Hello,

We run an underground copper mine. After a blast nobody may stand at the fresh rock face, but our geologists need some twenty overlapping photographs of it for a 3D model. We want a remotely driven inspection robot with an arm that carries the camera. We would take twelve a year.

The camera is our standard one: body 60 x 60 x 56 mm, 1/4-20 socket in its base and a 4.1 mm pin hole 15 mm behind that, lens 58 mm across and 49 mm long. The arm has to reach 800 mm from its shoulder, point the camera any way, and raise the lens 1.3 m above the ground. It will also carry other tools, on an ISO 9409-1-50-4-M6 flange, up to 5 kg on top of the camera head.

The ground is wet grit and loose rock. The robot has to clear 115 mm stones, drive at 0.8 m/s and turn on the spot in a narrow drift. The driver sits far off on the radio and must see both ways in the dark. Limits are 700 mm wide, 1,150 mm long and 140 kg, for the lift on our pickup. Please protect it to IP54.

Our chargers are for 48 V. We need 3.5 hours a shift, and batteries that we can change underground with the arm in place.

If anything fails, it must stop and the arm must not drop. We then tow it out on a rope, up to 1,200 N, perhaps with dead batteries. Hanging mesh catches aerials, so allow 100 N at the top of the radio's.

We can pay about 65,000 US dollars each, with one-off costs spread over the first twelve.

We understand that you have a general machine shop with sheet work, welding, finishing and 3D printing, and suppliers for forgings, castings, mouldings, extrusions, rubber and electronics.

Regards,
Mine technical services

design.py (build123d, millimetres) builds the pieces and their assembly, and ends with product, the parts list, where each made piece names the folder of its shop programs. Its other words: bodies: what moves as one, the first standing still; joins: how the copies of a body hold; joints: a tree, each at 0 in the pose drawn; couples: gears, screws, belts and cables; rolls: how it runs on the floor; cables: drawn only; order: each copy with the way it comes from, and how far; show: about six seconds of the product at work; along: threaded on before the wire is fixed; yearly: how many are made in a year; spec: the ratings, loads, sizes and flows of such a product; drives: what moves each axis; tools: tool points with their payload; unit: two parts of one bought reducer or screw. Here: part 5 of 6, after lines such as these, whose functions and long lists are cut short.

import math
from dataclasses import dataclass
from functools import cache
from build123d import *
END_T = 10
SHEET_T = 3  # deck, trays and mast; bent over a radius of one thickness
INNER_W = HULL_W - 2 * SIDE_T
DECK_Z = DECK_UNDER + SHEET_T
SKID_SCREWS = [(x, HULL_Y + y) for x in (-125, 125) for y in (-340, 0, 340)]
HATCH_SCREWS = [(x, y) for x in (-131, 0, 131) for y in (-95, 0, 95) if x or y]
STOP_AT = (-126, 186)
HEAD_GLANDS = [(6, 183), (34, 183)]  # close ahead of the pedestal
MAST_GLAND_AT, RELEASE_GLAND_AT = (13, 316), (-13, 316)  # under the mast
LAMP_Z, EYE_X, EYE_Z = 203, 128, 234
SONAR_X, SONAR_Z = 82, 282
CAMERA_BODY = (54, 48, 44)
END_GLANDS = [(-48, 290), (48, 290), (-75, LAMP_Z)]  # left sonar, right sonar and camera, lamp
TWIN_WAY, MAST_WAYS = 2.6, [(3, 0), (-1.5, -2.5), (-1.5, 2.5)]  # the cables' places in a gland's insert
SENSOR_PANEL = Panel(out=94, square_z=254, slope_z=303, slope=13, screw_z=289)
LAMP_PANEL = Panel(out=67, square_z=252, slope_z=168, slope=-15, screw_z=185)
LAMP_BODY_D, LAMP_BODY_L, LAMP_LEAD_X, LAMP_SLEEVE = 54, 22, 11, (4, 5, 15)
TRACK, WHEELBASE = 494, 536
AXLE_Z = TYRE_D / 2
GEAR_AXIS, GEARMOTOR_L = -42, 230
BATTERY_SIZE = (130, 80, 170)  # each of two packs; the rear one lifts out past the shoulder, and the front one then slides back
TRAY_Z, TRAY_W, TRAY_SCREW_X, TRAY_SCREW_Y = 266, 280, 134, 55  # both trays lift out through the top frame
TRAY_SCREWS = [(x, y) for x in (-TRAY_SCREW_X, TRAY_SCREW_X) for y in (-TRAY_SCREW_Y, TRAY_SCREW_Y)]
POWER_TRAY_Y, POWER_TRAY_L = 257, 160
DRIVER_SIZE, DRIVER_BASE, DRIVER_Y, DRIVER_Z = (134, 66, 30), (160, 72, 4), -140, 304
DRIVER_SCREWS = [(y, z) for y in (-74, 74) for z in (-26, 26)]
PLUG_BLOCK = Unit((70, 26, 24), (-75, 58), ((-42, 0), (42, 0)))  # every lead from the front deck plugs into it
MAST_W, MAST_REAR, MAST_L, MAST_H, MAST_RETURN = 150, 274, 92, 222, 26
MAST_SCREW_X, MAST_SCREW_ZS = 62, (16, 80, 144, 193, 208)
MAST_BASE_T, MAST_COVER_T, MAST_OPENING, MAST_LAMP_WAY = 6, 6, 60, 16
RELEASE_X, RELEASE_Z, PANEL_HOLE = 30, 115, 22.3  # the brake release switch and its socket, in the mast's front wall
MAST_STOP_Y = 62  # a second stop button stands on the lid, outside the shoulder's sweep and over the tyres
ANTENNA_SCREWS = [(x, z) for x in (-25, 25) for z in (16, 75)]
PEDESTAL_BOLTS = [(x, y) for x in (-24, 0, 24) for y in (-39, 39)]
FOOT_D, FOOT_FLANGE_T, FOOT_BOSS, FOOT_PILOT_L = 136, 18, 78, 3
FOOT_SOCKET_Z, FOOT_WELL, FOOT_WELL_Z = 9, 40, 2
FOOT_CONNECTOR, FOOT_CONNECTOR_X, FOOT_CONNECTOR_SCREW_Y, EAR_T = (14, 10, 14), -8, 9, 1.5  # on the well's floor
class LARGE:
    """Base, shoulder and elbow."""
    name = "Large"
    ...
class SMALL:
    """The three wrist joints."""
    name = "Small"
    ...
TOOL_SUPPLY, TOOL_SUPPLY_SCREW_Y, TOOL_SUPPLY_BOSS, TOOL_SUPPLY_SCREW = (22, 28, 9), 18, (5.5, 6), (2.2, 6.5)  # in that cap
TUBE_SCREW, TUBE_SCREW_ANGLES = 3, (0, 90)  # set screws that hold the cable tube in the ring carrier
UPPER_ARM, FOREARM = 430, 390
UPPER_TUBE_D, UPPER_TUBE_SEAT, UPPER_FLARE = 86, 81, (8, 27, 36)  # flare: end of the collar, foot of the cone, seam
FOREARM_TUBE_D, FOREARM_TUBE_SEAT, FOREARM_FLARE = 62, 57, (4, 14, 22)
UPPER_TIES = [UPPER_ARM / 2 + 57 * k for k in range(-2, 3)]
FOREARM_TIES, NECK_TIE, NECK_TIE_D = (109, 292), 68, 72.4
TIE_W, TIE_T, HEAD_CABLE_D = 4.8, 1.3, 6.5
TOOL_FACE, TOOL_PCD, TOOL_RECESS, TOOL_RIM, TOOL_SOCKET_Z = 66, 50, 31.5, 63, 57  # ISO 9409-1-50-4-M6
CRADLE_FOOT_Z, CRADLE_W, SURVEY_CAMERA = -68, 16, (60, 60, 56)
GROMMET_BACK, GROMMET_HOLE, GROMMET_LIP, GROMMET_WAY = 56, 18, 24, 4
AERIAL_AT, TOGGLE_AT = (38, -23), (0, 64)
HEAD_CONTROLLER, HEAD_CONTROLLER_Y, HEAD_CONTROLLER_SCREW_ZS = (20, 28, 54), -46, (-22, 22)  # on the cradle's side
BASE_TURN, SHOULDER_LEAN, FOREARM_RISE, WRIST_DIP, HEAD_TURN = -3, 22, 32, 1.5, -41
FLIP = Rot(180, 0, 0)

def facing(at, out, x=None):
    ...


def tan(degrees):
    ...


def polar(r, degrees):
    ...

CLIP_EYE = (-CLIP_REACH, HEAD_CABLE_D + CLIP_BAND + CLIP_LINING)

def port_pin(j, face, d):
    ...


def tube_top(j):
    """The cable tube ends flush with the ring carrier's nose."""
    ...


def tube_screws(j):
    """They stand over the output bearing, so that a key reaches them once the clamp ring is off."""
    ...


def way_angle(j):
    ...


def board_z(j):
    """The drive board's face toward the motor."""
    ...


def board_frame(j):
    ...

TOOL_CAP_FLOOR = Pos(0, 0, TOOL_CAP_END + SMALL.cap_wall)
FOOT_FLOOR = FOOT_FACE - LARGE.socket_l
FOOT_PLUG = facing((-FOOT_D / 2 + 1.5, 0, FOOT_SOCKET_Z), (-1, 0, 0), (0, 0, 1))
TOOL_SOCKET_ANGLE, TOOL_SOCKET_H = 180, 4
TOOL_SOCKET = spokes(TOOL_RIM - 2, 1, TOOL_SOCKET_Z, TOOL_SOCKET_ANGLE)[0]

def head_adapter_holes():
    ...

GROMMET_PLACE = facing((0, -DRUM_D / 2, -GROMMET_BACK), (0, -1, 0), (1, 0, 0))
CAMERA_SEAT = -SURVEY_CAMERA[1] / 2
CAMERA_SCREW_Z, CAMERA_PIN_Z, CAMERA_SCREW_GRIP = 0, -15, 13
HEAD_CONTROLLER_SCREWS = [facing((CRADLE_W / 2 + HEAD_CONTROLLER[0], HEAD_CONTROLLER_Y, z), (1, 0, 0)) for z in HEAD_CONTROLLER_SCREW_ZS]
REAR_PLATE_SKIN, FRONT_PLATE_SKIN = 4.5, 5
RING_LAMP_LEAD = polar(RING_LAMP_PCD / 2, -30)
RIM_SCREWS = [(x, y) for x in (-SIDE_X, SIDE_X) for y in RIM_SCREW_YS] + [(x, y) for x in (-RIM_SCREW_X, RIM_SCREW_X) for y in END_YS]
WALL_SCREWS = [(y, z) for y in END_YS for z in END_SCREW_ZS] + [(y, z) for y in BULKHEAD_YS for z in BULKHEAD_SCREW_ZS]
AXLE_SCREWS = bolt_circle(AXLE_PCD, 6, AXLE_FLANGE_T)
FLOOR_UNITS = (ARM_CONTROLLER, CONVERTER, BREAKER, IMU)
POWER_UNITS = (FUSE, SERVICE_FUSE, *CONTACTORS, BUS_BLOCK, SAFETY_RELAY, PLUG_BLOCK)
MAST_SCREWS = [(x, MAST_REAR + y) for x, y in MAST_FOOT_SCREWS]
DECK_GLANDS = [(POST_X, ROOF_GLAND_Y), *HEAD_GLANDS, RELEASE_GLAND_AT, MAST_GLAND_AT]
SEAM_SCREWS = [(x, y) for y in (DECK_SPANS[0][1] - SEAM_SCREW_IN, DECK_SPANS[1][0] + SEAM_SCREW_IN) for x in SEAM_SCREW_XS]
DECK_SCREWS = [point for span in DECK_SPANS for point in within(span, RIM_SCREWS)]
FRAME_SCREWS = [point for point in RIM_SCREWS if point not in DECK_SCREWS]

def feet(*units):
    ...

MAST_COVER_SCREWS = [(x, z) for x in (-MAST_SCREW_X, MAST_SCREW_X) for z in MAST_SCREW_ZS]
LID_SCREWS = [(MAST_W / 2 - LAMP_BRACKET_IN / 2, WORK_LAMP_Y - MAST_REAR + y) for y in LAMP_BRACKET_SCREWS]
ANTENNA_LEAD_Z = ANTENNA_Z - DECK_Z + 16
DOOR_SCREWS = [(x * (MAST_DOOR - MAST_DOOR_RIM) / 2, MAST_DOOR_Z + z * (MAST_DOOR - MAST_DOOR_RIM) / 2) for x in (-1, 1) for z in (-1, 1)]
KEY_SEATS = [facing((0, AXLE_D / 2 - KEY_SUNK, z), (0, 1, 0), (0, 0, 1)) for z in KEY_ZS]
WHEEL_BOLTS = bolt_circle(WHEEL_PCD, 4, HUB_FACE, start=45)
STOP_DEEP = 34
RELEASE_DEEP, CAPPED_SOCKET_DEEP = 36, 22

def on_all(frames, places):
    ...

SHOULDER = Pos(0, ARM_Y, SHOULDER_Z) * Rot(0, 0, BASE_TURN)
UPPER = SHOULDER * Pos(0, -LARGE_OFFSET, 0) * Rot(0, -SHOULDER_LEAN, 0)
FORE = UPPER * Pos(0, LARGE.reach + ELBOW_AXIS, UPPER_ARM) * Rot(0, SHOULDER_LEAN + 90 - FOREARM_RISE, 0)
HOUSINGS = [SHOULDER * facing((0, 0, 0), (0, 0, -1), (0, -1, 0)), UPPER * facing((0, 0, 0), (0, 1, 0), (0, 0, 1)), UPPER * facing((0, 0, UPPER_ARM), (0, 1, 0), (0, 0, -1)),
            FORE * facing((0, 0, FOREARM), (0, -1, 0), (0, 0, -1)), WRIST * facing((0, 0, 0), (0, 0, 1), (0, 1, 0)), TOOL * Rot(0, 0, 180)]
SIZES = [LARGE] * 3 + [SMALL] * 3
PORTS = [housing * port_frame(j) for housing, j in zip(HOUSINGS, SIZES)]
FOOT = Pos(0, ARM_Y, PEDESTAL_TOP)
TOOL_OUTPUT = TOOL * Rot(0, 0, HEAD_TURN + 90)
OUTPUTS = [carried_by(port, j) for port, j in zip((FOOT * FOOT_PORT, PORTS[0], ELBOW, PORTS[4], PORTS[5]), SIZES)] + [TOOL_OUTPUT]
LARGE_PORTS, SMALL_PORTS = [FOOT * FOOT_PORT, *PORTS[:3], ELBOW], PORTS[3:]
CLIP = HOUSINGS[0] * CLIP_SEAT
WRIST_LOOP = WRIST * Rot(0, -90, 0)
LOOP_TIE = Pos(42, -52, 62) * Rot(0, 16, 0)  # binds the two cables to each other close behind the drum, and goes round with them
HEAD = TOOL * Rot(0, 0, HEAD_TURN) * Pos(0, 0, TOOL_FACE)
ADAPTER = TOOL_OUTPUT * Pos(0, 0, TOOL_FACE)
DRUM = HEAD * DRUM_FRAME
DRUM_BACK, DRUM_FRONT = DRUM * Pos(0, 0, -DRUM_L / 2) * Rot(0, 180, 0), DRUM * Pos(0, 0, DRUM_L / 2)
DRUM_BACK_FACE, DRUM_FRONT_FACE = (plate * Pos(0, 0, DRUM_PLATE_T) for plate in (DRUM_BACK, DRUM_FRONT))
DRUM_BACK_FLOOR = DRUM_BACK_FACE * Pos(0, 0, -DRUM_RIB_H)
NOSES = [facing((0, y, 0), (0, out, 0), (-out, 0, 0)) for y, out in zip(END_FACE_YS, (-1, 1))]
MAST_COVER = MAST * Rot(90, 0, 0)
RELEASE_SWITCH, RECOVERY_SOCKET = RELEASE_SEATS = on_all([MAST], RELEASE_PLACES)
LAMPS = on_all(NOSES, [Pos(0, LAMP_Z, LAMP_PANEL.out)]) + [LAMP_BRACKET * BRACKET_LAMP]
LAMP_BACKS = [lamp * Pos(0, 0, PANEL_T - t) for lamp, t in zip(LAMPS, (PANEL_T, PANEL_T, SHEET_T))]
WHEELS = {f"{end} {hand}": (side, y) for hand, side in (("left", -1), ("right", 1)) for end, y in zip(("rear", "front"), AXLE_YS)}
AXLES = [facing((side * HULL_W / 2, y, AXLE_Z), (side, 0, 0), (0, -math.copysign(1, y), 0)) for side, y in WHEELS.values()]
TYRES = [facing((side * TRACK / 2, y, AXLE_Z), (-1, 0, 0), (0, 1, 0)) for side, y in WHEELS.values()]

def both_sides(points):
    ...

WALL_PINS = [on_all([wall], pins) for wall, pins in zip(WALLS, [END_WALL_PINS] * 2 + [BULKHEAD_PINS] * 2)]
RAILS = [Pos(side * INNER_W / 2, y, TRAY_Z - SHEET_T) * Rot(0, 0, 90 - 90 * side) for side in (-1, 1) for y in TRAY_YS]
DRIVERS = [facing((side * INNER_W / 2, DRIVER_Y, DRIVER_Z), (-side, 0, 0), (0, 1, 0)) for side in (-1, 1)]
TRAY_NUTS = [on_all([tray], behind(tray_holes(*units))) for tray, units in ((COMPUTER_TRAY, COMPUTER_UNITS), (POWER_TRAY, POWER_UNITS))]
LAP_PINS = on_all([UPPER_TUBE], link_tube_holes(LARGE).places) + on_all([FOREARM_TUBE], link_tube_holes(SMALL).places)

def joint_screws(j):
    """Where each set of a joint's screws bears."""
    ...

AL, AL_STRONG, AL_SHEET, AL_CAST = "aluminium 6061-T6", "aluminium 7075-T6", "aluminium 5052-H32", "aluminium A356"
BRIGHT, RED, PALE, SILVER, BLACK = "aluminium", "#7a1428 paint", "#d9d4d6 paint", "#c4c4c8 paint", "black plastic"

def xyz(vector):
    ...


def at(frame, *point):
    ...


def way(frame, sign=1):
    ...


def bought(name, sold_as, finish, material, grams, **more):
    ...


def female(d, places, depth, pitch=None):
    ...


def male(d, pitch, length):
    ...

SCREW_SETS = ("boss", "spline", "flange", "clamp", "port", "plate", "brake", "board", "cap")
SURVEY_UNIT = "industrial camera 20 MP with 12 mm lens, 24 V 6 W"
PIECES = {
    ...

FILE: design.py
    **bought("Antenna", "mesh radio with panel antenna, 2.4 GHz, power over Ethernet 8 W, with radio stop", "#dcd8d8 plastic", "ASA", 550,
             threads=female(4, [facing((x, 0, z), (0, 1, 0)) for x, z in ANTENNA_SCREWS], 10)),
    **bought("Base socket", "circular panel socket M12, keyed, 48 V 16 A and bus, with loose leads", "nickel", "brass C360", 14, threads=male(12, 1, 8) + [{**male(12, 1, 0)[0], "from": [0, 0, 3], "to": [0, 0, 10]}]),
    **bought("Base plug", "circular angled plug M12, keyed, with coupling nut, 48 V 16 A and bus", BLACK, "PA6", 30, threads=female(12, [Pos(0, 0, 10)], 7, 1)),
    **bought("Foot connector", "connector pair with screw ears, keyed, 2 crimp contacts of 60 V 20 A and 2 for signals", BLACK, "PA6", 7),
    **bought("Tool socket", "circular panel socket M8, keyed, 8 poles, 30 V 1.5 A, with loose leads, IP67", "nickel", "brass C360", 4,
             threads=male(8, 1, 5) + female(8, [Pos(0, 0, TOOL_SOCKET_H)], TOOL_SOCKET_H - 0.5, 1)),
    **bought("Tool socket cap", "screw cap for an M8 socket, with seal, IP67", "#4a1820 plastic", "PA6", 1, threads=male(8, 1, 3)),
    **bought("Tool supply", "potted DC-DC module 36-75 V to 24 V 1 A, fused, short-proof, with remote on/off, RS-485 isolator and plugs", BLACK, "PA6", 14),
    **bought("Survey camera", SURVEY_UNIT, "black paint", AL, 280, threads=female(6.35, [facing((0, CAMERA_SEAT, CAMERA_SCREW_Z), (0, -1, 0))], 8, 1.27)),
    **bought("Survey lens", SURVEY_UNIT, "black paint", AL, 200),
    **bought("Head controller", "camera controller 24 V 3 W, with Ethernet, 2.4 GHz radio, lamp output and supply switch input", "dark grey paint", AL, 55),
    **bought("Ring lamp", "LED ring lamp 140, 24 V 12 W, 1500 lm, IP67, with sealed rear nipple", "white plastic", AL, 110),
    **bought("Head aerial", "stub aerial 2.4 GHz with knuckle, M12", BLACK, "ABS", 18, threads=male(12, 1, 6)),
    **bought("Head switch", "toggle switch 24 V 2 A with sealing boot, M8", BLACK, "PA6", 8, threads=male(8, 1, 5)),
}


def run(name, count, k=0):
    """The k-th run of so many copies of a piece."""
    return [f"{name}-{k * count + n + 1}" for n in range(count)]


def one(*names):
    return [f"{name}-1" for name in names]

def of_joint(i, *parts):
    j, names = SIZES[i], []
    counts = {"bearing inner": 2, "bearing outer": 2, "board spacer": j.board_screws[2], "boss dowel": j.boss_dowels[2], "tube screw": len(TUBE_SCREW_ANGLES),
              **{kind + " screw": getattr(j, kind + "_screws")[2] for kind in SCREW_SETS}}
    for part in parts:
        special = {"cap": "Tool joint cap-1", "output flange": "Tool flange-1"} if i == 5 else {}
        names += [special[part]] if part in special else run(f"{j.name} {part}", counts.get(part, 1), i % 3)
    return names


def of_port(j, k, *parts):
    return [name for part in parts for name in run(f"{j.name} {part}", j.port_screws[2] if part == "port screw" else 1, k)]


def of_wheel(k, *parts):
    counts = {"Axle key": 2, "Axle bearing inner": 2, "Axle bearing outer": 2, "Wheel bolt": len(WHEEL_BOLTS), "Axle housing screw": len(AXLE_SCREWS)}
    return [name for part in parts for name in run(part, counts.get(part, 1), k)]


AXES = ("base", "shoulder", "elbow", "wrist 1", "wrist 2", "tool")
LINK_NAMES = ("hull", "turret", "upper arm", "forearm", "inner wrist", "outer wrist", "head")
# The first two joints stand on their outputs; the others carry the next link on theirs
HOUSED_IN = [LINK_NAMES[i + (i < 2)] for i in range(6)]
OUTPUT_IN = [LINK_NAMES[i + (i >= 2)] for i in range(6)]
# Each port: its size, number and link, the piece that has it, and the piece whose spigot it takes
PORT_LIST = [(LARGE, 0, "hull", "Foot-1", "Large output flange-1"), (LARGE, 1, "turret", "Large housing-1", "Large output flange-2"),
             (LARGE, 2, "upper arm", "Large housing-2", "Upper arm end-1"), (LARGE, 3, "upper arm", "Large housing-3", "Upper arm end-2"),
             (LARGE, 4, "forearm", "Elbow-1", "Large output flange-3"), (SMALL, 0, "forearm", "Small housing-1", "Forearm end-1"),
             (SMALL, 1, "inner wrist", "Small housing-2", "Small output flange-1"), (SMALL, 2, "outer wrist", "Small housing-3", "Small output flange-2")]
HEAD_COPIES = (one("Tool socket", "Tool socket cap", "Head adapter", "Adapter seal", "Cable stop tie", "Tool dowel", "Stem", "Saddle", "Drum", "Cradle", "Survey camera", "Survey lens",
                   "Tripod screw", "Camera pin", "Drum grommet", "Drum back", "Drum front", "Window", "Window ring", "Head vent", "Head aerial", "Head switch", "Head controller", "Ring lamp")
               + run("Tool screw", 4) + run("Cross screw", 2) + run("Saddle screw", 4)
               + run("Drum seal", 2) + run("Tie rod", 6) + run("Drum screw", 12) + run("Window gasket", 2) + run("Window screw", 6) + run("Head controller screw", 2) + run("Ring lamp screw", 3))
MAST_NUTS, LID_NUTS = run("Mast nut", len(MAST_COVER_SCREWS)), run("Mast nut", len(MAST_COVER_SCREWS) + len(LID_SCREWS))[len(MAST_COVER_SCREWS):]
TRAY_NUT_NAMES = [run("Tray nut", len(TRAY_NUTS[0])), run("Tray nut", len(TRAY_NUTS[0] + TRAY_NUTS[1]))[len(TRAY_NUTS[0]):]]
WALL_NAMES = run("End wall", 2) + run("Bulkhead", 2)
WALL_PIN_NAMES = [run("Hull dowel", sum(map(len, WALL_PINS[:k + 1])))[-len(pins):] for k, pins in enumerate(WALL_PINS)]


def bodies():
    links = {name: [] for name in LINK_NAMES}
    links["hull"] += one("Floor")
    links["upper arm"] += run("Upper arm end", 2) + one("Upper arm tube") + run("Lap pin", 2) + run("Upper arm tie", len(UPPER_TIES))
    links["forearm"] += one("Elbow", "Forearm tube", "Forearm end", "Elbow tie") + run("Lap pin", 2, 1) + run("Forearm tie", len(FOREARM_TIES))
    links["turret"] += one("Cable clip", "Clip screw")
    links["outer wrist"] += one("Tool supply") + run("Tool supply screw", 2)
    links["head"] += HEAD_COPIES + one("Loop tie")
    for i, axis in enumerate(AXES):
        rear, front = of_joint(i, "bearing outer")
        links[HOUSED_IN[i]] += [rear] + of_joint(i, "housing", "shaft seal", "stator", "windings", "wave spring", "rear plate", "plate screw", "flexspline", "boss ring", "boss screw", "boss dowel",
                                                 "output bearing outer", "clamp ring", "clamp screw", "brake", "brake screw", "lead sleeve", "encoder reader", "board spacer", "drive board",
                                                 "board screw", "cap seal", "cap screw", "cap", "backing ring", "clamp seal", "output seal", "cable guide")
        links[OUTPUT_IN[i]] += [front] + of_joint(i, "circular spline", "spline screw", "ring carrier", "output bearing inner", "flange screw", "cable tube", "tube screw", "tube bearing inner",
                                                  "output encoder ring", "output flange")
        links[axis + " rotor"] = of_joint(i, "rotor shaft", "rotor", "bearing inner", "wave generator", "brake hub", "brake disc", "motor encoder ring", "tube bearing outer")
    for j, k, link, port, spigot in PORT_LIST:
        links[link] += of_port(j, k, "port screw", "port seal", "port pin", "cover ring", "guard ring")
    for k, wheel in enumerate(WHEELS):
        links[wheel + " wheel"] = of_wheel(k, "Axle", "Seal sleeve", "Gearbox output", "Axle bearing inner", "Axle circlip", "Axle key", "Hub", "Axle washer", "Axle nut", "Rim", "Tyre", "Wheel bolt")
    return links


def joins():
    clinched_in = {"Rear deck-1": run("Hatch nut", len(HATCH_SCREWS)), "Sensor panel-1": run("Panel clinch nut", 4), "Sensor panel-2": run("Panel clinch nut", 4, 1), "Camera post-1": run("Post nut", 2),
                   "Mast-1": MAST_NUTS, "Mast lid-1": LID_NUTS, "Battery tray-1": run("Strap nut", 2), "Computer tray-1": TRAY_NUT_NAMES[0], "Power tray-1": TRAY_NUT_NAMES[1]}
    clinched_in |= {rail: run("Rail nut", 2, k) for k, rail in enumerate(run("Tray rail", len(RAILS)))}
    pairs = [(sheet, nut, "press") for sheet, nuts in clinched_in.items() for nut in nuts]
    pairs += [(dowel, wall, "press") for wall, dowels in zip(WALL_NAMES, WALL_PIN_NAMES) for dowel in dowels]
    pairs += [("Rear gasket-1", "Top frame-1", "glue"), ("Front gasket-1", "Top frame-1", "glue"), ("Hatch gasket-1", "Rear deck-1", "glue")] + [(pad, "Battery strap-1", "glue") for pad in run("Battery pad", 2)]
    pairs += [(wall, plate, "glue") for wall in run("Side plate", 2) + run("End wall", 2) for plate in one("Floor", "Top frame")]
    pairs += [(side, end, "glue") for side in run("Side plate", 2) for end in run("End wall", 2)] + [(beam, "Top frame-1", "glue") for beam in run("Bulkhead", 2)]
    pairs += [(housing, f"Side plate-{1 + k // 2}", "glue") for k, housing in enumerate(run("Axle housing", 4))] + [("Saddle-1", "Drum-1", "glue")]
    # Every screw goes in with a thread locker, which also seals the threads that run through a wall; it is not listed
    for k in (1, 2):
        pairs += [(f"Sensor panel-{k}", f"Visor-{k}", "weld"), (f"Lamp panel-{k}", f"Chin plate-{k}", "weld")] + [(guard, f"Visor-{k}", "weld") for guard in run("Camera guard", 2, k - 1)]
    pairs += [("Camera post-1", "Visor-1", "weld"), ("Post rib-1", "Camera post-1", "weld"), ("Post rib-1", "Visor-1", "weld"), ("Mast-1", "Mast base-1", "weld"), ("Mast-1", "Mast lid-1", "weld")]
    pairs += [(part, body, "glue") for name in ("Lamp LED", "Lamp lead sleeve") for part, body in zip(run(name, 3), run("Lamp body", 3))]
    pairs += [("Foot dowel-1", "Pedestal-1", "press"), ("Tool dowel-1", "Tool flange-1", "press"), ("Camera pin-1", "Cradle-1", "press"), ("Drum grommet-1", "Drum-1", "press")]
    for k in range(len(WHEELS)):
        housing, axle, seal = of_wheel(k, "Axle housing", "Axle", "Axle seal")
        pairs += [(ring, housing, "press") for ring in [seal, *of_wheel(k, "Hub seal", "Axle bearing outer")]] + [(ring, axle, "press") for ring in of_wheel(k, "Seal sleeve", "Axle bearing inner")]
    for i in range(len(AXES)):
        for a, b, kind in (("stator", "housing", "glue"), ("shaft seal", "housing", "press"), ("rotor", "rotor shaft", "glue"), ("wave generator", "rotor shaft", "press"),
                           ("brake hub", "rotor shaft", "press"), ("motor encoder ring", "brake hub", "glue"), ("output encoder ring", "cable tube", "glue"),
                           ("tube bearing inner", "cable tube", "glue"), ("output seal", "clamp ring", "press"), ("lead sleeve", "rear plate", "glue")):
            pairs.append((*of_joint(i, a, b), kind))
        pairs += [(ring, *of_joint(i, "rotor shaft"), "press") for ring in of_joint(i, "bearing inner")] + [(dowel, *of_joint(i, "housing"), "press") for dowel in of_joint(i, "boss dowel")]
        rear, front = of_joint(i, "bearing outer")  # the rear one is bonded while the wave spring preloads it, which holds the front one against the ring carrier's shoulder
        pairs.append((rear, *of_joint(i, "rear plate"), "glue"))
    for j, k, link, port, spigot in PORT_LIST:
        pairs += [(*of_port(j, k, "cover ring"), port, "clamp"), (*of_port(j, k, "guard ring"), port, "glue"), (*of_port(j, k, "port pin"), spigot, "press")]
    pairs += [(pin, tube, "press") for k, tube in enumerate(one("Upper arm tube", "Forearm tube")) for pin in run("Lap pin", 2, k)]
    pairs += [(end, "Upper arm tube-1", "glue") for end in run("Upper arm end", 2)] + [(end, "Forearm tube-1", "glue") for end in one("Elbow", "Forearm end")]
    pairs += [(tie, "Upper arm tube-1", "tie") for tie in run("Upper arm tie", len(UPPER_TIES))] + [(tie, "Forearm tube-1", "tie") for tie in run("Forearm tie", len(FOREARM_TIES))]
    return [list(pair) for pair in pairs + [("Elbow tie-1", "Elbow-1", "tie")]]


# The shoulder, elbow and first wrist joint swing 175 degrees each way from the straight, upright arm.
# These are the arm's own ranges. On this carrier the controller's safety zones hold the base between -140 and 135 degrees, clear of mast and antenna,
# and keep the arm off the hull and the wrist within the slack of its cable loop
STRAIGHT = (0, SHOULDER_LEAN, FOREARM_RISE - 90 - SHOULDER_LEAN, FOREARM_RISE + WRIST_DIP, 0, 0)
SWINGS = (360, 175, 175, 175, 360, 360)


def joints():
    hinges = []
    for i, (axis, frame) in enumerate(zip(AXES, HOUSINGS)):
        line = {"type": "hinge", "at": at(frame), "axis": way(frame)}
        hinges.append({"name": axis, "on": LINK_NAMES[i], "moves": LINK_NAMES[i + 1], **line, "range": [STRAIGHT[i] - SWINGS[i], STRAIGHT[i] + SWINGS[i]]})
        hinges.append({"name": axis + " rotor", "on": HOUSED_IN[i], "moves": axis + " rotor", **line})
    return hinges + [{"name": wheel + " wheel", "type": "hinge", "on": "hull", "moves": wheel + " wheel", "at": at(frame), "axis": [1, 0, 0]} for wheel, frame in zip(WHEELS, TYRES)]


UPWARD, DOWNWARD = Location(), FLIP


def put(names, frame, travel, sign=1):
    """One step: the copies come in along the frame's z."""
    return {"put": names, "from": way(frame, sign), "travel": travel}


def put_each(names, places, travel):
    """One step for each direction that the places have."""
    steps = {}
    for name, place in zip(names, places, strict=True):
        steps.setdefault(tuple(way(place)), put([], place, travel))["put"].append(name)
    return list(steps.values())


def group(name, first, *steps):
    return {"group": name, "steps": [{"put": first}, *steps]}


def spigot_steps(name):
    """Presses the pin into that piece's spigot, if it has one, and rolls the O-ring on."""
    return [step for (j, k, link, port, owner), frame in zip(PORT_LIST, LARGE_PORTS + SMALL_PORTS) if owner == name
            for step in (put(of_port(j, k, "port pin"), frame * port_pin(j, 0, j.socket_d), 20), put(of_port(j, k, "port seal"), frame, 20))]


def joint_steps(i):
    """The brake hub, the wave generator and the front bearing are pressed on while the shaft's other end stands on an anvil. The circular spline is meshed in view, while the
    flexspline is still round, and the rotor is turned as the wave generator enters. All that follows slides on cold, one piece at a time, and comes off again without breaking a bond."""
    j, frame, name = SIZES[i], HOUSINGS[i], AXES[i]

    def front(*parts):
        return put(of_joint(i, *parts), frame, 150)

    def rear(*parts):
        return put(of_joint(i, *parts), frame, 150, -1)

    rear_bearing, front_bearing = ([*rings] for rings in zip(of_joint(i, "bearing inner"), of_joint(i, "bearing outer")))
    # The tool socket is screwed in with its leads loose; they are threaded down the tube as the flange goes on, and then take their plug
    socket_steps = [put(one(part), TOOL_OUTPUT * TOOL_SOCKET, 20) for part in ("Tool socket", "Tool socket cap")] * (name == "tool")
    return [group(name + " rotor", of_joint(i, "rotor shaft"), rear("rotor"), put(rear_bearing, frame, 60, -1)),
            group(name + " spindle", of_joint(i, "cable tube"), rear("tube bearing inner", "tube bearing outer"), rear("output encoder ring")),
            group(name + " clamp", of_joint(i, "clamp ring"), rear("output seal")),
            group(name + " output", of_joint(i, "output flange"), *spigot_steps(*of_joint(i, "output flange")), *socket_steps),
            group(name + " joint", of_joint(i, "housing"), front("boss dowel"), rear("shaft seal"), rear("stator", "windings"), put([f"@{name} rotor"], frame, 150, -1), rear("wave spring"), rear("rear plate"),
                  rear("plate screw"), rear("brake hub"), front("flexspline"), front("boss ring"), front("boss screw"), front("circular spline"), front("wave generator"), put(front_bearing, frame, 60),
                  front("ring carrier"), front("spline screw"), front("backing ring"), front("output bearing inner", "output bearing outer"),
                  rear("motor encoder ring"), put([f"@{name} spindle"], frame, 150, -1), *put_each(of_joint(i, "tube screw"), on_all([OUTPUTS[i]], tube_screws(j)), 60),
                  front("clamp seal"), put([f"@{name} clamp"], frame, 60), front("clamp screw"), put([f"@{name} output"], frame, 60), front("flange screw"),
                  rear("brake disc"), rear("brake"), rear("brake screw"), rear("lead sleeve"), rear("encoder reader"), rear("board spacer"), rear("cable guide"), rear("drive board"), rear("board screw"))]


def port_steps(number, joined, sign, travel=60):
    """A guard ring is stuck to the port's face, the two sides go together, and the cover ring is sprung over their screws."""
    j, k, *_ = PORT_LIST[number]
    frame = (LARGE_PORTS + SMALL_PORTS)[number]
    screws = put_each(of_port(j, k, "port screw"), on_all([frame], joint_screws(j)["port"]), 20)
    return [put(of_port(j, k, "guard ring"), frame, 30, sign), put([joined], frame, travel, sign), *screws, {"put": of_port(j, k, "cover ring"), "in_place": "opened"}]


def wheel_steps(k):
    """The axle goes into its bearings chilled."""
    frame, name = AXLES[k], list(WHEELS)[k] + " axle"
    inner, outer = ([*rings] for rings in zip(of_wheel(k, "Axle bearing inner"), of_wheel(k, "Axle bearing outer")))
    return [put(of_wheel(k, "Wheel gearbox", "Gearbox output", "Wheel motor"), frame, 30, -1),
            group(name + " shaft", of_wheel(k, "Axle"), put(of_wheel(k, "Seal sleeve"), frame, 90)),
            group(name, of_wheel(k, "Axle housing"), put(inner, frame, 30, -1), put(outer, frame, 40), put([f"@{name} shaft"], frame, 150), put(of_wheel(k, "Axle circlip"), frame, 80, -1),
                  put(of_wheel(k, "Axle seal"), frame, 90), put(of_wheel(k, "Axle key"), frame * KEY_SEATS[0], 60)),
            put(["@" + name], frame, 100), *[put(of_wheel(k, part), frame, 100) for part in ("Axle housing screw", "Hub seal", "Hub", "Axle washer", "Axle nut")]]


def side_steps(k):
    """A side plate takes its drives, rails and driver on the bench, and slides on to the end walls' dowels."""
    name, inward = ("left side", "right side")[k], DRIVERS[k]
    rails = [step for n in (2 * k, 2 * k + 1) for step in (group(f"rail {n + 1}", run("Tray rail", 1, n), put(run("Rail nut", 2, n), DOWNWARD, 20)), put([f"@rail {n + 1}"], inward, 30))]
    return [group(name, run("Side plate", 1, k), *wheel_steps(2 * k), *wheel_steps(2 * k + 1), *rails, put(run("Rail screw", 4, k), inward, 30),
                  put(run("Motor driver", 1, k), inward, 30), put(run("Driver screw", len(DRIVER_SCREWS), k), inward, 40)),
            put(["@" + name], inward, 100, -1)]


def lamp_steps(k):
    frame, name = LAMPS[k], ("rear", "front", "work")[k] + " lamp unit"
    return [group(name, run("Lamp body", 1, k), put(run("Lamp gland", 1, k), frame, 20, -1), *[put(run(part, 1, k), frame, 20) for part in ("Lamp lead sleeve", "Lamp LED", "Lamp body seal")]),
            put(["@" + name], frame, 30, -1), *[put(run(part, 1, k), frame, 30) for part in ("Lens seal", "Lamp lens", "Lamp bezel")], put(run("Lamp screw", 4, k), frame, 30)]


def nose_steps(k):
    frame, end = NOSES[k], ("rear", "front")[k]
    post = [put(one("Camera post"), UPWARD, 100), put(one("Post rib"), UPWARD, 120), put(run("Post nut", 2), frame, 30, -1)] * (k == 0)
    roof = [put(one("Roof camera", "Roof camera head", "Roof camera lens"), frame, 100), put(run("Roof camera screw", 2), frame, 100)] * (k == 0)
    return [put(run("Small gland", 2, k) + run("Twin gland", 1, k), frame, 30),
            group(end + " sensors", run("Sensor panel", 1, k), put(run("Visor", 1, k), UPWARD, 40), put(run("Camera guard", 2, k), UPWARD, 100), *post,
                  put(run("Panel clinch nut", 4, k), frame, 100, -1), put(run("Driving camera", 1, k), frame, 80), put(run("Camera screw", 4, k), frame, 30),
                  put(run("Sonar", 2, k), frame, 50), put(run("Sonar nut", 2, k), frame, 100, -1), *roof),
            group(end + " lamp", run("Lamp panel", 1, k), put(run("Chin plate", 1, k), DOWNWARD, 40), *lamp_steps(k)),
            put([f"@{end} sensors"], frame, 60), put([f"@{end} lamp"], frame, 120), put(run("Nose screw", 8, k), frame, 120), put(run("Tow eye", 2, k), frame, 120)]


def order():
    def down(*names):
        return put([name for copies_of_one in names for name in copies_of_one], UPWARD, 300)

    steps = [{"put": one("Floor")}]
    for k, (wall, names, pins) in enumerate(zip(WALL_NAMES, WALL_PIN_NAMES, WALL_PINS)):
        steps += [group(f"wall {k + 1}", [wall], *put_each(names, pins, 20)), down([f"@wall {k + 1}"])]
    steps += [*side_steps(0), *side_steps(1), *put_each(run("Wall screw", 2 * len(WALL_SCREWS)), both_sides(WALL_SCREWS), 30), put(run("Floor screw", len(RIM_SCREWS)), DOWNWARD, 30),
              put(one("Skid plate"), DOWNWARD, 30), put(run("Skid screw", len(SKID_SCREWS)), DOWNWARD, 30),
              down(one("Arm controller", "Converter", "Circuit breaker", "Inertial sensor")), down(run("Floor unit screw", len(feet(*FLOOR_UNITS)))),
              group("battery tray", one("Battery tray"), put(run("Strap nut", 2), DOWNWARD, 130)), down(["@battery tray"]), down(run("Battery stop", 2)), down(run("Battery tray screw", 4)),
              *nose_steps(0), *nose_steps(1),
              group("frame", one("Top frame"), down(one("Isolator", "Charge socket", "Large gland", "Rear gasket", "Front gasket")), put(run("Panel nut", 2), DOWNWARD, 60)),
              down(["@frame"]), down(run("Frame screw", len(FRAME_SCREWS))),
              group("computers", one("Computer tray"), put(TRAY_NUT_NAMES[0], DOWNWARD, 20), down(run("Computer buffer", 4)), down(one("Computer", "Network switch")), down(run("Computer screw", 6))),
              group("power", one("Power tray"), put(TRAY_NUT_NAMES[1], DOWNWARD, 20), down(one("Main fuse", "Service fuse", "Bus block", "Safety relay", "Plug block"), run("Contactor", 2)),
                    down(run("Power unit screw", len(feet(*POWER_UNITS))))),
              down(["@computers"]), down(["@power"]), down(run("Tray screw", 2 * len(TRAY_SCREWS))),
              down(one("Pedestal")), down(run("Pedestal bolt", len(PEDESTAL_BOLTS)), one("Foot dowel")), down(one("Foot")), down(run("Foot bolt", 4)),
              group("work lamp", one("Lamp bracket"), *lamp_steps(2)),
              group("radio", one("Mast cover"), put(one("Antenna"), MAST_COVER, 30), put(run("Antenna screw", 4), MAST_COVER, 30, -1),
                    put(one("Mast door"), MAST_COVER, 20), put(run("Door screw", len(DOOR_SCREWS)), MAST_COVER, 20)),
              group("mast", one("Mast base"), down(one("Mast")), down(one("Mast lid")), {"put": MAST_NUTS[:len(MAST_SCREW_ZS)], "path": [[0, 10, 0], [30, 0, 0], [0, -50, 0]]},
                    {"put": MAST_NUTS[len(MAST_SCREW_ZS):], "path": [[0, 10, 0], [-30, 0, 0], [0, -50, 0]]}, {"put": LID_NUTS, "path": [[0, 0, -25], [-30, 0, 0], [0, -120, 0]]},
                    put(one("Release switch", "Recovery socket"), RELEASE_SWITCH, 50), put(run("Panel nut", 2, 1), RELEASE_SWITCH, 120, -1),
                    put(["@work lamp"], LAMPS[2], 70), down(run("Bracket screw", 2)),
                    down(["Stop button-2", "Stop button head-2"]), {"put": ["Stop button nut-2"], "path": [[0, 0, -40], [0, -120, 0]]}),
              group("front deck", one("Front deck"), down(one("Mast gland"), run("Large gland", 4)[1:]), put(run("Gland nut", len(DECK_GLANDS))[1:], DOWNWARD, 60),
                    down(["@mast"]), *[put(run(name, len(MAST_SCREWS)), DOWNWARD, 30) for name in ("Sealing washer", "Mast screw")], put(["@radio"], MAST_COVER, 60),
                    put(run("Cover screw", len(MAST_COVER_SCREWS)), MAST_COVER, 60), down(one("Stop button", "Stop button head")), put(one("Stop button nut"), DOWNWARD, 60)),
              group("rear deck", one("Rear deck"), put(run("Hatch nut", len(HATCH_SCREWS)), DOWNWARD, 30), down(one("Deck vent"), ["Small gland-5"]), put(one("Gland nut"), DOWNWARD, 60)),
              {"put": ["@front deck"], "path": [[0, 0, 8], [0, 10, 0], [0, 0, 200]]}, {"put": ["@rear deck"], "path": [[0, 0, 20], [0, 3, 0], [0, 0, 200]]},
              down(run("Deck screw", len(DECK_SCREWS)), run("Seam screw", len(SEAM_SCREWS))),
              group("strap", one("Battery strap"), put(run("Battery pad", 2), DOWNWARD, 70)), {"put": one("Battery"), "path": [[0, 0, 10], [0, -BATTERY_SIZE[1], 0], [0, 0, 300]]},
              down(["Battery-2"]), down(["@strap"]), down(run("Strap screw", 2)),
              down(one("Hatch gasket")), down(run("Hatch spacer", len(HATCH_SCREWS))), down(one("Hatch")), down(run("Hatch screw", len(HATCH_SCREWS)), one("Hatch knob")),
              # The base socket is screwed in with its leads loose; they then latch into the connector in the open well, which the base joint is plugged on to before it is lowered
              put(one("Base socket"), FOOT * FOOT_PLUG, 30), down(one("Foot connector")), down(run("Foot connector screw", 2)), put(one("Base plug"), FOOT * FOOT_PLUG, 30)]
    for k, frame in enumerate(AXLES):
        steps += [put(of_wheel(k, "Rim", "Tyre"), frame, 200), put(of_wheel(k, "Wheel bolt"), frame, 100)]
    steps += [step for i in range(len(AXES)) for step in joint_steps(i)]
    steps += [group("upper tube", one("Upper arm tube"), *put_each(run("Upper arm end", 2), PORTS[1:3], 50), put(run("Lap pin", 2), LAP_PINS[0], 20),
                    *spigot_steps("Upper arm end-1"), *spigot_steps("Upper arm end-2")),
              group("forearm tube", one("Elbow"), put(one("Forearm tube"), FORE, 50), put(one("Forearm end"), FORE, 50), put(run("Lap pin", 2, 1), LAP_PINS[2], 20), *spigot_steps("Forearm end-1"))]
    for number, (joined, sign) in enumerate((("@base joint", -1), ("@shoulder joint", -1), ("@upper tube", -1), ("@elbow joint", 1), ("@forearm tube", 1), ("@wrist 1 joint", 1),
                                             ("@wrist 2 joint", 1), ("@tool joint", 1))):
        steps += port_steps(number, joined, sign, 130 if number == 1 else 60)
    steps.append(group("tool cap", one("Tool joint cap"), put(one("Tool supply"), HOUSINGS[5], 40), put(run("Tool supply screw", 2), HOUSINGS[5], 40)))
    for i, frame in enumerate(HOUSINGS):
        steps += [put(names, frame, 60, -1) for names in (of_joint(i, "cap seal"), ["@tool cap"] if AXES[i] == "tool" else of_joint(i, "cap"), of_joint(i, "cap screw"))]
    back, front = (put(run("Drum screw", 6, k), plate, 30) for k, plate in enumerate((DRUM_BACK, DRUM_FRONT)))
    return steps + [
        put(one("Tool dowel"), ADAPTER, 20),
        group("adapter", one("Head adapter"), put(one("Adapter seal"), ADAPTER, 20, -1)), put(["@adapter"], ADAPTER, 20), put(run("Tool screw", 4), ADAPTER, 30),
        group("camera", one("Cradle"), put(one("Camera pin"), HEAD, 20), put(one("Survey camera", "Survey lens"), HEAD, 20), put(one("Tripod screw"), HEAD, 70, -1),
              put(one("Head controller"), DRUM * HEAD_CONTROLLER_SCREWS[0], 40), put(run("Head controller screw", 2), DRUM * HEAD_CONTROLLER_SCREWS[0], 40)),
        group("drum back", one("Drum back"), put(["Drum seal-1"], DRUM_BACK, 20, -1), put(run("Tie rod", 6), DRUM_BACK, 30, -1), back, put(one("Head vent", "Head aerial", "Head switch"), DRUM_BACK, 30)),
        group("drum front", one("Drum front"), put(["Drum seal-2"], DRUM_FRONT, 20, -1), *[put([name], DRUM_FRONT, 20) for name in ("Window gasket-1", "Window-1", "Window gasket-2", "Window ring-1")],
              put(run("Window screw", 6), DRUM_FRONT, 20), put(one("Ring lamp"), DRUM_FRONT, 20), put(run("Ring lamp screw", 3), DRUM_FRONT, 20)),
        group("drum", one("Drum"), put(one("Drum grommet"), DRUM * GROMMET_PLACE, 20), put(["@camera"], DRUM_FRONT, 150), put(one("Saddle"), HEAD, 30, -1), put(one("Stem"), HEAD, 30, -1),
              put(run("Saddle screw", 4), HEAD, 70, -1), {"put": one("Cable stop tie"), "in_place": "tied"}, put(["@drum back"], DRUM_BACK, 180), put(["@drum front"], DRUM_FRONT, 30), front),
        put(["@drum"], HEAD, 40), *put_each(run("Cross screw", 2), on_all([ADAPTER], head_adapter_holes()["cross"].places), 30),
        {"put": run("Upper arm tie", len(UPPER_TIES)) + run("Forearm tie", len(FOREARM_TIES)) + one("Elbow tie", "Loop tie"), "in_place": "tied"},
        put(one("Cable clip"), CLIP, 20), put(one("Clip screw"), CLIP, 20)]


HULL = ("hull", Location())
RED_LEAD, BLACK_LEAD, GREY_LEAD, BLUE_LEAD, YELLOW_LEAD = "red rubber", "black rubber", "#77777a rubber", "blue rubber", "yellow rubber"


def cable(d, finish, *runs, bend=3.3):
    """Each run is a link, a frame and points in it; the corners are rounded to so many diameters."""
    links, points = zip(*[(link, (frame * Pos(*point)).position) for link, frame, *points in runs for point in points])
    legs = [b - a for a, b in zip(points, points[1:])]
    ways = [leg.normalized() for leg in legs]
    through = [(links[0], points[0], ways[0])]
    for k in range(1, len(legs)):
        room = min(legs[k - 1].length * (0.95 if k == 1 else 0.49), legs[k].length * (0.95 if k == len(legs) - 1 else 0.49))
        cut = min(max(0.5, bend * d * tan(ways[k - 1].get_angle(ways[k]) / 2)), room)
        through += [(links[k], points[k] - ways[k - 1] * cut, ways[k - 1]), (links[k], points[k] + ways[k] * cut, ways[k])]
    through.append((links[-1], points[-1], ways[-1]))
    return {"d": d, "finish": finish, "through": [[link, xyz(point), xyz(heading)] for link, point, heading in through]}


def backward(runs):
    return [(link, frame, *points[::-1]) for link, frame, *points in runs[::-1]]


@dataclass(frozen=True)
class Lead:
    """One of the arm's leads: the board's hole that it is soldered in, its place in the tube, and its place across the cable way."""
    d: float
    finish: str
    hole: str
    lane: tuple
    across: float


# FEP cores of 2.5 mm2 up to the elbow, and two of 0.5 mm2 a pole beyond it; the bus is a twisted pair.
# Each joint's leads are threaded through its tube on the bench, before their plug goes on; that plug passes the next housing's cable way.
# A bead of silicone stakes the leads to the board beside their solder joints; it is not drawn
TRUNK = [Lead(2.7, RED_LEAD, "+48V", (-1.4, 0.2), -3.2), Lead(2.7, BLACK_LEAD, "GND", (1.6, 0.5), -0.3), Lead(1.6, BLUE_LEAD, "BUS_A", (-0.6, -2.4), 2.2)]
WRIST_FEED = [Lead(d, finish, hole, polar(1.25, angle), across) for d, finish, hole, angle, across in (
    (1.3, RED_LEAD, "+48V", 108, -5), (1.3, RED_LEAD, "+48V", 36, -3), (1.4, BLUE_LEAD, "BUS_A", 180, 0), (1.3, BLACK_LEAD, "GND", -36, 3), (1.3, BLACK_LEAD, "GND", -108, 5))]


def under_cap(j, d):
    """Height over the drive board's underside of a lead that just clears the cap."""
    return board_z(j) - j.cap_end - j.cap_wall - d / 2 - 0.1


def lead_start(j, lead):
    """Where it is soldered in the drive board."""
    fused = j is LARGE and lead in WRIST_FEED and lead.hole == "+48V"
    hole = Vector(j.lead_holes["WRISTS" if fused else lead.hole])
    if lead.hole == "BUS_A":
        return (hole + Vector(j.lead_holes["BUS_B"])) / 2
    return hole + Vector(0, math.copysign(1, lead.across) * (4 - abs(lead.across)) * lead.d / 2 * (lead in WRIST_FEED))


def tube_mouth(i, lead):
    return OUTPUT_IN[i], HOUSINGS[i] * board_frame(SIZES[i]), (*lead.lane, board_z(SIZES[i]) - tube_top(SIZES[i]) - 1)


def tube_run(i, lead):
    """From the lead's hole in the drive board, over the guide and out through the cable tube."""
    j, hole = SIZES[i], lead_start(SIZES[i], lead)
    over = hole - (hole - Vector(lead.lane)).normalized() * (0 if j is LARGE else 1.5)
    top = min(under_cap(j, lead.d), j.board_t + 3.5 * lead.d)
    return [(HOUSED_IN[i], HOUSINGS[i] * board_frame(j), (hole.X, hole.Y, j.board_t), (over.X, over.Y, top), (*lead.lane, top)), tube_mouth(i, lead)]


def port_run(i, lead):
    """From the port along the cable way, past stator and brake, to the lead's socket."""
    j, y = SIZES[i], lead.across
    frame, top, x = HOUSINGS[i] * Rot(0, 0, way_angle(j)), board_z(j) - j.board_t - j.plug_z, j.way_floor + (2.2 if j is LARGE else 1.4)
    r = (j.rear_room + j.brake_d) / 4 + (1.5 if j is LARGE else 0.3)
    mouth = (j.bus_socket[0], -j.bus_socket[1]) if j is LARGE and lead.hole == "BUS_A" else (j.supply_r, math.copysign(2.5, y + 1) if j is LARGE else y)
    return [(HOUSED_IN[i], HOUSINGS[i], (x, y, 0)), (HOUSED_IN[i], frame, (r, y, j.plate_z[1]), (r, y, top), (*mouth, top))]


def motor_cables(i):
    """The three phases come up through the sleeve, the brake's pair round the board's edge."""
    j, frame, link = SIZES[i], HOUSINGS[i] * board_frame(SIZES[i]), HOUSED_IN[i]
    socket_frame, mouth_z = Pos(*j.motor_socket) * Rot(0, 0, j.motor_way), j.board_t + j.plug_z
    cables = []
    for angle, across in zip((210, 90, -30), (-3.5, 0, 3.5) if j is LARGE else (-4.5, -1.5, 4.5)):
        x, y = polar(0.59 * j.phase_d, angle)
        cables.append(cable(j.phase_d, BLACK_LEAD, (link, frame, (x, y - j.lead_r, board_z(j) - j.stack_z[0] + j.winding_l), (x, y - j.lead_r, min(under_cap(j, j.phase_d), 8.5))),
                            (link, frame * socket_frame, (0, across, mouth_z)), bend=3.05))
    x, edge, low = j.sleeve[1] / 2 + 1.5, -j.brake_d / 2, board_z(j) - j.brake_end - 2
    end = [(x - 1.2, j.brake_socket[0][1], mouth_z), (*j.brake_socket[0], mouth_z)] if j is LARGE else [(1.5, j.motor_socket[1], mouth_z)]
    return cables + [cable(1.2, RED_LEAD, (link, frame, (x, edge + 0.4, low), (x, edge - 4.2, low), (x, edge - 4.2, mouth_z), *end))]


def foot_cables(lead):
    """The base joint's lead lies in one turn over the foot's connector, so that it is plugged with the joint held 80 mm up. The base socket's own lead comes in from the side."""
    x, y, z = (FOOT.inverse() * HOUSINGS[0] * board_frame(LARGE) * Pos(*lead.lane)).position
    plug, loop, level = FOOT_CONNECTOR_X + lead.across, 18 - lead.across, FOOT_FLOOR + 5
    return [cable(lead.d, lead.finish, *tube_run(0, lead)[:1], ("hull", FOOT, (x, y, level), (x, -loop - 2, level), (loop + 3, -loop - 2, level), (loop + 3, loop + 2, level), (plug, loop + 2, level),
                                                                (plug, 0, level), (plug, 0, FOOT_WELL_Z + FOOT_CONNECTOR[2]))),
            cable(lead.d, lead.finish, ("hull", FOOT, (FOOT_CONNECTOR_X - FOOT_CONNECTOR[0] / 2, y, FOOT_SOCKET_Z - x), (9.5 - FOOT_D / 2, y, FOOT_SOCKET_Z - x)))]


def tool_cables(lead):
    """48 V from the last board to the tool supply, and 24 V from there through the tube to the tool socket. Each has a bight, so that the cap comes off before it is unplugged."""
    frame, hole, side, bight = HOUSINGS[5] * board_frame(SMALL), lead_start(SMALL, lead), TOOL_SUPPLY[0] / 2, 21
    high = board_z(SMALL) - TOOL_CAP_FLOOR.position.Z - TOOL_SUPPLY[2] / 2
    low, across = high - 6.5 * lead.d, math.copysign(8, lead.across) * bool(lead.across) - lead.across
    x, y, z = (TOOL_OUTPUT.inverse() * frame * Pos(*lead.lane)).position
    return [cable(lead.d, lead.finish, (HOUSED_IN[5], frame, (hole.X, hole.Y, SMALL.board_t), (hole.X, hole.Y, low), (bight, hole.Y, low), (bight, hole.Y, high), (side, hole.Y, high))),
            cable(lead.d, lead.finish, (HOUSED_IN[5], frame, (-side, -across, high), (-bight, -across, high), (-bight, -across, low), (*lead.lane, low)), tube_mouth(5, lead),
                  ("head", TOOL_OUTPUT, (x, y, TOOL_SOCKET_Z + x), (6 - TOOL_RIM / 2, y, TOOL_SOCKET_Z + x)))]


def arm_cables():
    cables = []
    for lead in TRUNK:
        cables += [*foot_cables(lead), cable(lead.d, lead.finish, *tube_run(1, lead), *port_run(0, lead)), cable(lead.d, lead.finish, *backward(port_run(1, lead)), *port_run(2, lead))]
    for lead in WRIST_FEED:
        cables += [cable(lead.d, lead.finish, *tube_run(2, lead), ("forearm", FORE, (lead.across, 0, 0)), *port_run(3, lead)),
                   *[cable(lead.d, lead.finish, *tube_run(i, lead), *port_run(i + 1, lead)) for i in (3, 4)], *tool_cables(lead)]
    return cables + [lead for i in range(len(AXES)) for lead in motor_cables(i)]


def deck_socket(x):
    """On top of the plug block."""
    return x, POWER_TRAY_Y + PLUG_BLOCK.at[1], TRAY_Z + SHEET_T + PLUG_BLOCK.size[2]

def head_cables():
    """The head's Ethernet and 24 V cables are tied along the arm and clipped to the base joint's housing. Each axis has its own slack between two of these points: a loop at the wrist,
    a bow of 410 mm at the elbow, which takes 366 when it is folded, a loop of 370 beside the shoulder, and one of 290 from the clip to the deck. The last two hang from the clip,
    and are too short to reach a tyre in any pose. A bight under the deck pays out as the deck is lifted."""
    cables = []
    fore, upper = (-(d + HEAD_CABLE_D) / 2 for d in (FOREARM_TUBE_D, UPPER_TUBE_D))
    for side, entry in zip((-1, 1), HEAD_GLANDS):
        y, plug, under = side * (HEAD_CABLE_D / 2 + 0.05), deck_socket(-90 + 6 * side), 320 - 4 * side
        eye = CLIP_EYE[0] + y
        cables.append(cable(HEAD_CABLE_D, GREY_LEAD,
                            ("head", DRUM, (18 - 5 * side, HEAD_CONTROLLER_Y, -HEAD_CONTROLLER[2] / 2), (-side * GROMMET_WAY, HEAD_CONTROLLER_Y, -GROMMET_BACK), (-side * GROMMET_WAY, -108, -GROMMET_BACK)),
                            ("head", WRIST_LOOP * LOOP_TIE, (y, 0, 16), (y, 0, -34)),
                            ("outer wrist", WRIST_LOOP, (34 + y, -52, -16 + y), (68, -52, -46 + y), (99 - y, -48, -20 + y), (86 - y, -46, 20 - y)),
                            ("inner wrist", WRIST_LOOP, (40, -32, 44 - y), (-5, 18 + y, 46), (-50, 66 + y, 22)),
                            ("forearm", FORE, (fore - 1, y, FOREARM_TIES[1] + 22), (fore, y, FOREARM_TIES[1] - 20), (fore - 0.2, y, FOREARM_TIES[0] - 1), (fore - 5.5, y, NECK_TIE - 6),
                             (-66, 18 + y, 24 + y), (-37 + y, 61 + y, -8)),
                            ("upper arm", UPPER, (-68 - y, 158, UPPER_ARM + 4 - y), (-86, 96, UPPER_ARM - 6 - y), (-92, 12 + y, UPPER_ARM - 20 - y), (-64, y, UPPER_ARM - 72), (upper, y, UPPER_TIES[-1] + 6),
                             (upper, y, UPPER_TIES[0] - 6), (-60, y, 76)),
                            ("turret", SHOULDER, (-82 - y, -118 + y, -2), (-150 - y, -72, -66 + y), (-122 - y, -20, -54 + y), (-72, 22, -22 + y)),
                            ("turret", CLIP, (eye, -24, CLIP_EYE[1]), (eye, 24, CLIP_EYE[1])),
                            (*HULL, (34 + y, 168, 508 + y), (entry[0] - 10, 252, 494), (entry[0] - 12, 246, 436), (*entry, 420), (*entry, under),
                             (plug[0], entry[1], under), (*plug[:2], under), plug)))
    side, back = CRADLE_W / 2 + HEAD_CONTROLLER[0], -SURVEY_CAMERA[2] / 2 - 6
    return cables + [cable(4, BLUE_LEAD, ("head", DRUM, (side, -46, -8), (46, -46, -8), (46, 0, -8), (46, 0, -50), (12, 0, -50), (12, 0, back))),
                     cable(3, RED_LEAD, ("head", DRUM, (side, -46, 4), (53, -46, 4), (53, 10, 4), (53, 10, -58), (-12, 0, -58), (-12, 0, back))),
                     cable(2, BLACK_LEAD, ("head", DRUM_BACK_FLOOR, (*AERIAL_AT, -6), (*AERIAL_AT, -16.5)), ("head", DRUM, (37, -23, -67), (37, -55, -40), (37, -55, -14), (side, -55, -14))),
                     cable(2, RED_LEAD, ("head", DRUM_BACK_FLOOR, (*TOGGLE_AT, -14), (*TOGGLE_AT, -21.5)), ("head", DRUM, (38, 20, -64), (38, -37, -50), (38, -37, -14), (side, -37, -14))),
                     cable(3, RED_LEAD, ("head", DRUM_FRONT_FACE, (*RING_LAMP_LEAD, -FRONT_PLATE_SKIN - 2), (*RING_LAMP_LEAD, -24)),
                           ("head", DRUM, (18, HEAD_CONTROLLER_Y, 44), (18, HEAD_CONTROLLER_Y, HEAD_CONTROLLER[2] / 2)))]


def in_hull(d, finish, *points):
    return cable(d, finish, (*HULL, *points))


def nose_cables(k):
    """Sonars, camera and lamp of one end, each from its device in through a gland."""
    (left, z), (right, z), (lamp, lamp_z) = END_GLANDS
    face, inside = SENSOR_PANEL.out, -END_T - 9 - 4 * k
    outside = [(4, BLACK_LEAD, [(-SONAR_X, SONAR_Z, face - 30), (-SONAR_X, SONAR_Z, 50), (left, z, 32), (left, z, inside)]),
               (4, BLACK_LEAD, [(SONAR_X, SONAR_Z, face - 30), (SONAR_X, SONAR_Z, 50), (right + TWIN_WAY, z, 32), (right + TWIN_WAY, z, inside)]),
               (4, BLUE_LEAD, [(CAMERA_BODY[0] / 2, z, face - 30), (right - TWIN_WAY, z, face - 30), (right - TWIN_WAY, z, inside)]),
               (4, RED_LEAD, [(LAMP_LEAD_X, LAMP_Z, LAMP_PANEL.out - 0.2), (LAMP_LEAD_X, LAMP_Z, 12), (-20, LAMP_Z, 12), (-40, LAMP_Z, 42), (lamp, lamp_z, 42), (lamp, lamp_z, inside)])]
    rear = [[(left, -364, z)], [(right + TWIN_WAY, -335, 308), (28, -335, 308)], [(right - TWIN_WAY, -345, z), (62, -345, z + 30), (90, -345, z + 30), (90, -345, 299)],
            [(lamp, -388, 250), (lamp, -388, 305), (lamp, -364, 305)]]
    front = [[(-left, 344, 250), (-10, 290, 250), (-10, 25, 250), (-98, -25, 290), (-98, -260, 290)],
             [(-right - TWIN_WAY, 344, 250), (-20, 290, 250), (-20, 25, 250), (-103, -25, 290), (-103, -260, 290)],
             [(TWIN_WAY - right, 344, 240), (20, 290, 240), (20, 25, 240), (102, -25, 283), (102, -264, 283)],
             [(-30, 320, 225), (-30, 25, 225), (-108, -25, 290), (-108, -260, 290)]]
    return [cable(d, finish, ("hull", NOSES[k], *points), (*HULL, *on)) for (d, finish, points), on in zip(outside, (rear, front)[k])]


def wheel_cables(side):
    """Power, then brake and encoder, from one side's driver to its two motors."""
    end, stub = DRIVER_Y + DRIVER_SIZE[0] / 2, WHEELBASE / 2 - GEARMOTOR_L
    return [in_hull(d, finish, (side * x, end, z), (side * x, way_y * 14, z), (side * plug, way_y * 14, AXLE_Z), (side * plug, way_y * stub, AXLE_Z))
            for way_y, z in ((-1, 278), (1, 314)) for d, finish, x, plug in ((7, BLACK_LEAD, 144, INNER_W / 2 + GEAR_AXIS + 11), (4, GREY_LEAD, 134, INNER_W / 2 + GEAR_AXIS - 11))]


def deck_cables():
    """Stop buttons, radio, work lamp and brake release. Each lead has a bight, so that the front deck lifts 120 mm before it is unplugged."""
    stop, radio, lamp = ((MAST_GLAND_AT[0] + x, MAST_GLAND_AT[1] + y) for x, y in MAST_WAYS)
    cover, lead_z, button_y, button_z = MAST_REAR - MAST_COVER_T, DECK_Z + ANTENNA_LEAD_Z, MAST_REAR + MAST_STOP_Y, DECK_Z + MAST_H + SHEET_T - STOP_DEEP
    wall, release_z = MAST_REAR + MAST_L, DECK_Z + RELEASE_Z

    def bight(start, z, x, far=(72, 283)):
        plug = deck_socket(x)
        return (*start, z), (far[0], start[1], z), (*far, z), (x, far[1], z), (*plug[:2], z), plug

    return [in_hull(3, RED_LEAD, (*STOP_AT, DECK_Z - STOP_DEEP), (*STOP_AT, 306), (-134, 325, 312), (-134, 325, 338), (-134, 250, 338), (-106, 250, 338), (*deck_socket(-106)[:2], 338), deck_socket(-106)),
            in_hull(3, RED_LEAD, (-4, cover, lead_z), (-4, button_y - 6, lead_z)),
            in_hull(3, RED_LEAD, (0, button_y, button_z), (0, button_y, 500), (8, button_y, 440), (*stop, 400), *bight(stop, 334, -66)),
            in_hull(4, BLUE_LEAD, (3, cover, lead_z), (*radio, lead_z), *bight(radio, 328, -57)),
            cable(4, RED_LEAD, ("hull", LAMP_BACKS[2], (LAMP_LEAD_X, 0, -0.2), (LAMP_LEAD_X, 0, -60)), (*HULL, (*lamp, 450), *bight(lamp, 322, -48))),
            in_hull(4, RED_LEAD, (RELEASE_X, wall - CAPPED_SOCKET_DEEP, release_z), (RELEASE_X, 300, release_z), (5 - RELEASE_X, 300, release_z + 5), (5 - RELEASE_X, wall - RELEASE_DEEP, release_z + 5)),
            in_hull(5, RED_LEAD, (-RELEASE_X - 3, wall - RELEASE_DEEP, release_z - 3), (-RELEASE_X - 3, 306, release_z - 3), (*RELEASE_GLAND_AT, 410), *bight(RELEASE_GLAND_AT, 315, -75, (78, 272)))]
